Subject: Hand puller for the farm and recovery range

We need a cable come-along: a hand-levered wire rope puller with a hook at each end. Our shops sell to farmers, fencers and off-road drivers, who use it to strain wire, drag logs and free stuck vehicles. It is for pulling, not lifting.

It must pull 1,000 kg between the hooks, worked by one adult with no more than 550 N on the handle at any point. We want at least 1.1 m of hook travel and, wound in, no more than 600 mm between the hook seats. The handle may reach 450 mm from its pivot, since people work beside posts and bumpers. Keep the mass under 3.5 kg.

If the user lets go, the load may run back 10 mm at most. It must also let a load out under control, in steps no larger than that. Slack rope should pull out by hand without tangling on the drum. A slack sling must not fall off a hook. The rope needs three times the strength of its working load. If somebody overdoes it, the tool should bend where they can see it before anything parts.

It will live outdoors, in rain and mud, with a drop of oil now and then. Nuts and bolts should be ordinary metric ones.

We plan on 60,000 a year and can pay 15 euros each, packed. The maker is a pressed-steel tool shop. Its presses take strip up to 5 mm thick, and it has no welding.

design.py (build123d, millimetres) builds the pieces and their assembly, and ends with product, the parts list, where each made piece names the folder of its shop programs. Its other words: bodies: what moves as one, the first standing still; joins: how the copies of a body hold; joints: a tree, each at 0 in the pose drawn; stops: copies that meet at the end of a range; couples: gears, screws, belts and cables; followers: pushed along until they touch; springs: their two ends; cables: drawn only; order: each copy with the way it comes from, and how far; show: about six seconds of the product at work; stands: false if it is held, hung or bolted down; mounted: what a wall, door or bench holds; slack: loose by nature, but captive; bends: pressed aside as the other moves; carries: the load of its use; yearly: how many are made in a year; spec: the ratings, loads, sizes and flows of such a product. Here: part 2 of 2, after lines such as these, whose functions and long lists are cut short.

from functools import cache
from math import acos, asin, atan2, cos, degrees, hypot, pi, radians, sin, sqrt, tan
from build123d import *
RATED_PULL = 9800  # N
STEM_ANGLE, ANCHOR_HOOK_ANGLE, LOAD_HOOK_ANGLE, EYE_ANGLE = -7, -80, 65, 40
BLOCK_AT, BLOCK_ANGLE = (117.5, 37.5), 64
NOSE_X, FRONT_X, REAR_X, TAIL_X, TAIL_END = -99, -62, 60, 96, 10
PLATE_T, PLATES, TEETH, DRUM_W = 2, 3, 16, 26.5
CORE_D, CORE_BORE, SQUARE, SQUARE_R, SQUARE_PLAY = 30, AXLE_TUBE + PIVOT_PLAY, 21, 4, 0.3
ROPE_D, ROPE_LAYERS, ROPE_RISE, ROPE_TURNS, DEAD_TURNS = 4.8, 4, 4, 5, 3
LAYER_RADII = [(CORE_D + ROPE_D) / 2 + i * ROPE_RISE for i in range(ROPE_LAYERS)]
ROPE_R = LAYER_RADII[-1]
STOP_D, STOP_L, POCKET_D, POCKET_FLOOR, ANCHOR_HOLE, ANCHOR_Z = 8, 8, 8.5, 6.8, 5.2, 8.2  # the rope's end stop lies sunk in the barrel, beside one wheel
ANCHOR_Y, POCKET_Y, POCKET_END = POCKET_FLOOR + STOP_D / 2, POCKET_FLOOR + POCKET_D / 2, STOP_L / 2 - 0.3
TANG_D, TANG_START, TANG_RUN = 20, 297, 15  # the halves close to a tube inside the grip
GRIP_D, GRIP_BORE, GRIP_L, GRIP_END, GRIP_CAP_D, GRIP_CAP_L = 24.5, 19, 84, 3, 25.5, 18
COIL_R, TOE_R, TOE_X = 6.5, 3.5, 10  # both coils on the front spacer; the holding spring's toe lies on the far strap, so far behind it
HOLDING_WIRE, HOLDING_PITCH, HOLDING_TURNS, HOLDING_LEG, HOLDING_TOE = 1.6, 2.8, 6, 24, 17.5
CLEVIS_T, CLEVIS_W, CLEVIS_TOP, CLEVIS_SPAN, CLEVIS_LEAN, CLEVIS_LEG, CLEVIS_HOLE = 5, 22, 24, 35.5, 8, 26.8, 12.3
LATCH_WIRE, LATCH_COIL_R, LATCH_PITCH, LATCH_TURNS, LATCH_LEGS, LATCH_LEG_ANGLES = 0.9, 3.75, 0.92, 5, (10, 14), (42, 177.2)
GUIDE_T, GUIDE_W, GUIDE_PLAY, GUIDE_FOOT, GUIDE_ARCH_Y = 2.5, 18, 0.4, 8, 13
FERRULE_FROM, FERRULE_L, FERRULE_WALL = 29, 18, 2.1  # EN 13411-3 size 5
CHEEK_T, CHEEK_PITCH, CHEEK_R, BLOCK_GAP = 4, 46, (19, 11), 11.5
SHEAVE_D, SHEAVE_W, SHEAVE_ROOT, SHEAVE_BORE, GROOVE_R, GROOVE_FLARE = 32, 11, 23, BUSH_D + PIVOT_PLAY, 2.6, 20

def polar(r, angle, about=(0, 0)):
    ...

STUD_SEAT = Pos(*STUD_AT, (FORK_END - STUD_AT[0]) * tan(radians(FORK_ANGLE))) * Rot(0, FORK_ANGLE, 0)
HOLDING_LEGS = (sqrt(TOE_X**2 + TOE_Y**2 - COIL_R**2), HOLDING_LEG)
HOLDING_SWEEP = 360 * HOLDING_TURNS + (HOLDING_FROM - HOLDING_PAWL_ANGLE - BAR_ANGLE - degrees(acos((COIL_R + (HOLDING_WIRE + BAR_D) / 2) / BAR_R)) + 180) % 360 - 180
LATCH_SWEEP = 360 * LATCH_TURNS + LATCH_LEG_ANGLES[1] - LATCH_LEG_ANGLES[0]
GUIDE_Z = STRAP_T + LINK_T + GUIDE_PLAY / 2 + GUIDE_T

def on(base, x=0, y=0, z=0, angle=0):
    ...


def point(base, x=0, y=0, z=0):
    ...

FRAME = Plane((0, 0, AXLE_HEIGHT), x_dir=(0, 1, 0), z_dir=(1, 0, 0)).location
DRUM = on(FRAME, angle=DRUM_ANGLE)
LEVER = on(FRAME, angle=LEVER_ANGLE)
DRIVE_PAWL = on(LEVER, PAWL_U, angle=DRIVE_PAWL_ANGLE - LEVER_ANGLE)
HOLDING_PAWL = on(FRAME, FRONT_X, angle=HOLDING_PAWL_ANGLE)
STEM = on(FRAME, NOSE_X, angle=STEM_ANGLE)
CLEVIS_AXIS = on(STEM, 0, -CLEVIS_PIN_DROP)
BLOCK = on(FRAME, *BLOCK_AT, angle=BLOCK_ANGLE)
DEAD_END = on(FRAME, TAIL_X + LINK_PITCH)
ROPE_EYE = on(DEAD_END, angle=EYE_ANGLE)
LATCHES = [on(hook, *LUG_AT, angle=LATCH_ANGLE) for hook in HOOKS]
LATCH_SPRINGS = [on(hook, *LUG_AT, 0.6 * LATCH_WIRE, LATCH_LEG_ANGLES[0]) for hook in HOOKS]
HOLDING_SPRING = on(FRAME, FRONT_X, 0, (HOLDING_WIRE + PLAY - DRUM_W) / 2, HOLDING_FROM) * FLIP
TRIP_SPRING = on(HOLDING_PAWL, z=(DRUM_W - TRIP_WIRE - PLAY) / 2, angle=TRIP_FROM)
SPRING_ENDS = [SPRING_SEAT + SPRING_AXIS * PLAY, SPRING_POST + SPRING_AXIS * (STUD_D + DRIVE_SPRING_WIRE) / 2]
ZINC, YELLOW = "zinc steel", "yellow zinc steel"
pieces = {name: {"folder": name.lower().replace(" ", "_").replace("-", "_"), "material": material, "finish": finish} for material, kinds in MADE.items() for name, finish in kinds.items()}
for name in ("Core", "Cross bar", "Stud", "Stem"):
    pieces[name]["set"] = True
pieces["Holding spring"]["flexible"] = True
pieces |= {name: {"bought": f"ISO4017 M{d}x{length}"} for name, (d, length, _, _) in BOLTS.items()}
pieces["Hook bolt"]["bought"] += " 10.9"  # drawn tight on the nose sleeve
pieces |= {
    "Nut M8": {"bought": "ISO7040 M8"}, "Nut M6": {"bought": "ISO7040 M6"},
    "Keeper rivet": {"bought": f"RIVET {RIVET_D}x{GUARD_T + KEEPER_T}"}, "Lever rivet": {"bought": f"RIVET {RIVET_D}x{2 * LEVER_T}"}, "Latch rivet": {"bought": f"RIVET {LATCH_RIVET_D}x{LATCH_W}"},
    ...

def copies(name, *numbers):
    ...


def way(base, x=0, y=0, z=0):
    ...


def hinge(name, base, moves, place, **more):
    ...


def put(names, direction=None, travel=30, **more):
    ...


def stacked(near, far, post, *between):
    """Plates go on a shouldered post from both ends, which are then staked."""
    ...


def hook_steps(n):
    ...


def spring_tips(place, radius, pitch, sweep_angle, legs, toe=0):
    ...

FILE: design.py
NEAR, FAR, UP, DOWN, FRONT, REAR = [1, 0, 0], [-1, 0, 0], [0, 0, 1], [0, 0, -1], [0, -1, 0], [0, 1, 0]
WHEELS = copies("Ratchet plate", *range(1, 7))
DRIVE_CLAWS, HOLDING_CLAWS = ["Tail plate-1"] + copies("Claw plate", *range(1, 6)), ["Trigger plate-1"] + copies("Holding plate", *range(1, 6))
HOLDING_TIPS = spring_tips(HOLDING_SPRING, COIL_R, -HOLDING_PITCH, HOLDING_SWEEP, HOLDING_LEGS, HOLDING_TOE)

LATCH_TIPS = [spring_tips(place, LATCH_COIL_R, LATCH_PITCH, LATCH_SWEEP, LATCH_LEGS) for place in LATCH_SPRINGS]
SHEAVE_PITCH_R = (SHEAVE_ROOT + ROPE_D) / 2
DRUM_SWEEP = 360 * (ROPE_LAYERS * ROPE_TURNS - DEAD_TURNS)
TRAVEL = round(pi * (ROPE_TURNS * sum(LAYER_RADII) - DEAD_TURNS * LAYER_RADII[0]))  # half the rope that pays out
HAND_FORCE = round(RATED_PULL / 2 * ROPE_R / (TANG_START + GRIP_L / 2))  # at the rated pull, on the outer layer
LEVER_RANGE, DRIVE_RANGE, HOLDING_RANGE, LATCH_RANGE = [-18.3, 104], [-2.9, 9], [-6.3, 7], [0, 61.7]
RELEASED, TRIPPED = {"drive pawl": DRIVE_RANGE[0]}, {"holding pawl": -3}
PAID_OUT = {"rope eye": -EYE_ANGLE, "drum": -711}
IN_LINE = {**PAID_OUT, "block": -BLOCK_ANGLE, "load hook": 90 - LOAD_HOOK_ANGLE + BLOCK_ANGLE, "stem": -90 - STEM_ANGLE, "anchor hook": STEM_ANGLE - ANCHOR_HOOK_ANGLE}
PITCH, FIRST_BITE, STROKE_TEETH, OVERRUN = 360 / TEETH, 6.4, 3, 3
LAST_BITE = FIRST_BITE + (STROKE_TEETH + 1) * PITCH  # where the claws take the load to let it down


def wound(lever, teeth, over=0):
    """The claws bite with the lever here and so many teeth wound in, and carry the drum so many degrees on."""
    return {"lever": lever + over, "drum": PAID_OUT["drum"] + teeth * PITCH + over}


def stroke(teeth, seconds_back):
    """The lever clicks back, winds three teeth and a little more, and lets the drum settle on the holding pawl."""
    return [(wound(FIRST_BITE, teeth), seconds_back), (wound(FIRST_BITE, teeth, STROKE_TEETH * PITCH + OVERRUN), 0.9), (wound(FIRST_BITE, teeth, STROKE_TEETH * PITCH), 0.1)]


def let_down(teeth):
    """The released claws pass forward and are pressed in; the holding pawl is thrown out, and catches again one tooth back."""
    release = ({**RELEASED, "lever": LAST_BITE - PITCH - OVERRUN}, 0.15)
    return [release, ({**RELEASED, "lever": LAST_BITE - PITCH / 2}, 0.2), (wound(LAST_BITE, teeth), 0.25), (wound(LAST_BITE, teeth, OVERRUN) | TRIPPED, 0.2),
            (wound(LAST_BITE, teeth, -OVERRUN) | TRIPPED, 0.25), (wound(LAST_BITE, teeth, -PITCH), 0.5), release]


product = {
    "name": "Cable come-along puller", "yearly": 60000, "pieces": pieces, "stands": False,
    "bodies": {
        "frame": [],
        "drum": ["Core-1", "Rope-1", *WHEELS],
        "lever": ["Lever half-1", "Lever half-2", *copies("Lever rivet", 1, 2, 3), "Grip-1", "Stud-1", "Pawl sleeve-1", "Shim-1", "Shim-2", "Pawl bolt-1", "Nut M6-3", "Drive spring-1"],
        "drive pawl": [*DRIVE_CLAWS, "Cross bar-1"],
        "holding pawl": [*HOLDING_CLAWS, "Cross bar-2"], "trip toe": ["Trip spring-1"],
        "stem": ["Stem-1"],
        "clevis": ["Clevis-1", "Clevis pin-1", "Clevis clip-1"],
        "anchor hook": ["Hook-1", "Latch spring-1"], "anchor latch": ["Latch-1", "Latch rivet-1"],
        "rope eye": ["Thimble-1", "Rope eye-1", "Ferrule-1"],
        "sheave": ["Sheave-1"],
        "block": ["Cheek-1", "Cheek-2", "Bush-1", "Bush-2", "Block bolt-1", "Block bolt-2", "Nut M8-3", "Nut M8-4"],
        "load hook": ["Hook-2", "Latch spring-2"], "load latch": ["Latch-2", "Latch rivet-2"],
    },
    "joins": [["Core-1", WHEELS[2], "stake"], ["Core-1", WHEELS[3], "stake"], ["Rope-1", "Core-1", "linked"], ["Trip spring-1", "Cross bar-2", "linked"],
              *[[f"Cross bar-{n}", claws[i], "stake"] for n, claws in ((1, DRIVE_CLAWS), (2, HOLDING_CLAWS)) for i in (2, 3)],
              ["Stud-1", "Lever half-1", "stake"], ["Grip-1", "Lever half-1", "press"], ["Grip-1", "Lever half-2", "press"], ["Ferrule-1", "Rope eye-1", "crimp"]],
    "joints": [
        # A loaded stroke starts at the first bite; the lever lies back on its stop only when the rope is slack
        hinge("lever", "frame", "lever", FRAME, range=LEVER_RANGE, holds_by="posed", after=PAID_OUT | {"drum": PAID_OUT["drum"] + LEVER_RANGE[1] - LAST_BITE}),
        hinge("drum", "frame", "drum", FRAME, range=[-DRUM_SWEEP, 0], holds_by=[HOLDING_CLAWS[1], WHEELS[1]], after={"rope eye": -EYE_ANGLE}),
        hinge("drive pawl", "lever", "drive pawl", DRIVE_PAWL, range=DRIVE_RANGE),
        hinge("holding pawl", "frame", "holding pawl", HOLDING_PAWL, range=HOLDING_RANGE),
        hinge("trip toe", "holding pawl", "trip toe", TRIP_SPRING, range=[-48, 0], flexes="Trip spring-1"),
        hinge("stem", "frame", "stem", STEM, slack=True),
        hinge("swivel", "stem", "clevis", on(STEM, 0, -CLEVIS_TOP), slack=True, axis=way(STEM, y=1)),
        hinge("anchor hook", "clevis", "anchor hook", CLEVIS_AXIS, slack=True),
        hinge("anchor latch", "anchor hook", "anchor latch", LATCHES[0], range=LATCH_RANGE),
        hinge("rope eye", "frame", "rope eye", DEAD_END, slack=True),
        {"name": "pull", "type": "slide", "slack": True, "on": "frame", "moves": "sheave", "at": point(BLOCK), "axis": way(FRAME, *polar(1, -5)), "range": [0, TRAVEL]},
        hinge("block", "sheave", "block", BLOCK, slack=True),
        hinge("load hook", "block", "load hook", on(BLOCK, CHEEK_PITCH), slack=True),
        hinge("load latch", "load hook", "load latch", LATCHES[1], range=LATCH_RANGE),
    ],
    "followers": [{"joint": "drive pawl", "between": [DRIVE_CLAWS[1], WHEELS[1]], "toward": 1},
                  {"joint": "holding pawl", "between": [HOLDING_CLAWS[0], WHEELS[0]], "toward": 1},
                  {"joint": "trip toe", "between": ["Trip spring-1", DRIVE_CLAWS[0]], "toward": 1}],
    # The ratio falls from 0.26 mm a degree on the outer layer to 0.15 on the first; this is its mean
    "couples": [{"follows": "pull", "drive": "drum", "ratio": -TRAVEL / DRUM_SWEEP, "cable": True}],
    # The drive spring is listed in its pull seat; slid to the release seat, it holds the heel on the lever's lug and the claws 2 mm clear
    "springs": [{"copy": "Drive spring-1", "from": ["drive pawl", list(SPRING_ENDS[0])], "to": ["lever", list(SPRING_ENDS[1])]},
                {"copy": "Holding spring-1", "from": ["frame", HOLDING_TIPS[0]], "to": ["holding pawl", HOLDING_TIPS[1]]},
                *[{"copy": f"Latch spring-{n}", "from": [f"{end} hook", tips[0]], "to": [f"{end} latch", tips[1]]} for n, end, tips in zip((1, 2), ("anchor", "load"), LATCH_TIPS)]],
    "cables": [{"d": ROPE_D, "finish": ZINC, "through": [
        ["drum", point(DRUM, CORE_D / 2, ANCHOR_Y, ANCHOR_Z), way(DRUM, 1, -1)],
        ["frame", point(FRAME, *polar(ROPE_R, 83)), way(FRAME, *polar(1, -7))],
        ["frame", point(FRAME, TAIL_X + GUIDE_W / 2 + ROPE_D / 2, GUIDE_ARCH_Y + GUIDE_Z - GUIDE_T - 0.7 * ROPE_D), way(FRAME, 1)],
        *[["sheave" if a == 0 else "block", point(BLOCK, *polar(SHEAVE_PITCH_R, a)), way(BLOCK, *polar(1, a - 90))] for a in (120, 80, 40, 0, -45)],
        ["rope eye", point(ROPE_EYE, FERRULE_FROM + FERRULE_L + 1, ROPE_D / 2), way(ROPE_EYE, -1)]]}],

    "bends": [["Holding spring-1", plate] for plate in DRIVE_CLAWS[3:]],
    "mounted": ["Hook-1"],
    "carries": [{"on": ["Hook-2"], "newtons": RATED_PULL, "way": REAR}],
    "stops": [{"joint": "lever", "at": LEVER_RANGE[0], "between": ["Lever half-1", "Strap-1"]},
              {"joint": "lever", "at": LEVER_RANGE[1], "between": [DRIVE_CLAWS[1], HOLDING_CLAWS[1]]},
              {"joint": "drive pawl", "at": DRIVE_RANGE[0], "between": [DRIVE_CLAWS[2], "Lever half-1"]},
              {"joint": "holding pawl", "at": HOLDING_RANGE[0], "between": ["Trigger plate-1", "Strap-1"]}],
    "spec": {"grams": 3000, "loads": [{"joint": "lever", "newtons": HAND_FORCE}]},

    "order": [
        {"group": "drum", "steps": stacked(WHEELS[:3], WHEELS[3:], "Core-1") + [put("Rope-1", in_place="wound")]},
        {"group": "drive pawl", "steps": stacked(DRIVE_CLAWS[:3], DRIVE_CLAWS[3:], "Cross bar-1") + [put("Pawl sleeve-1", NEAR, 45), put("Shim-1", NEAR), put("Shim-2", FAR)]},
        {"group": "holding pawl", "steps": stacked(HOLDING_CLAWS[:3], HOLDING_CLAWS[3:], "Cross bar-2", put("Trip spring-1", NEAR))
         + [put("Holding spring-1", way(FRAME, -1, 1)), put("Spacer-1", NEAR, 60), put("Collar-1", NEAR), put("Collar-2", FAR)]},
        {"group": "lever", "steps": [put("Lever half-1"), put("Stud-1", way(LEVER * STUD_SEAT, z=-1)), put("Lever half-2", FAR), put(copies("Lever rivet", 1, 2, 3), NEAR), put("Grip-1", way(LEVER, 1), 100),
                                     put("@drive pawl", path=[way(LEVER, 7), way(LEVER, y=50)])]},
        {"group": "guard", "steps": [put("Guard-1"), put("Keeper-1", UP, 60), put(copies("Keeper rivet", 1, 2), UP)]},
        hook_steps(1), hook_steps(2),
        {"group": "swivel", "steps": [put("Clevis-1"), put("Stem-1", way(STEM, y=1))]},
        {"group": "rope eye", "steps": [put("Thimble-1"), put("Rope eye-1", in_place="wound"), put("Ferrule-1", way(ROPE_EYE, 1))]},
        {"group": "block", "steps": [put("Cheek-1"), put(copies("Block bolt", 1, 2), NEAR, 35), put(copies("Bush", 1, 2), FAR), put("Sheave-1", FAR), put("@hook 2", FAR), put("Cheek-2", FAR), put(copies("Nut M8", 3, 4), FAR)]},
        put("@lever"), put("Pawl bolt-1", NEAR, 65), put("Nut M6-3", FAR), put("Drive spring-1", way(LEVER, y=1)),
        put("@drum", DOWN, 90), put("Axle sleeve-1", NEAR, 55), put("@holding pawl", FRONT), put("Strap-2", DOWN, 60), put("Spacer-2", NEAR, 55),
        put("@swivel", DOWN, 40), put("Nose sleeve-1", NEAR), put("Strap-1", NEAR), put("Hook bolt-1", NEAR, 35),
        put("@guard", DOWN, 60), put(["Axle bolt-1", "Cross bolt-1", "Cross bolt-2"], NEAR, 75), put(["Nut M8-1", "Nut M8-2", "Nut M6-1", "Nut M6-2"], FAR),
        put("@hook 1", way(STEM, -1), 40), put("Clevis pin-1", NEAR, 45), put("Clevis clip-1", UP, 15),
        put("Link-1", NEAR), put("Link-2", FAR), put("Guide-1", UP, 35), put("Tail bolt-1", NEAR), put("Nut M6-4", FAR),
        put("@block", REAR, 120), put("@rope eye", way(FRAME, 1, -0.5)), put("Dead-end pin-1", NEAR), put("Dead-end clip-1", REAR, 15),
    ],
    "show": [{"move": move, "seconds": seconds} for move, seconds in [
        ({**RELEASED, **TRIPPED, "rope eye": -EYE_ANGLE}, 0.3), ({**RELEASED, **TRIPPED, **IN_LINE}, 1.3), *stroke(0, 0.2), *stroke(STROKE_TEETH, 0.6), *let_down(2 * STROKE_TEETH)]],
}
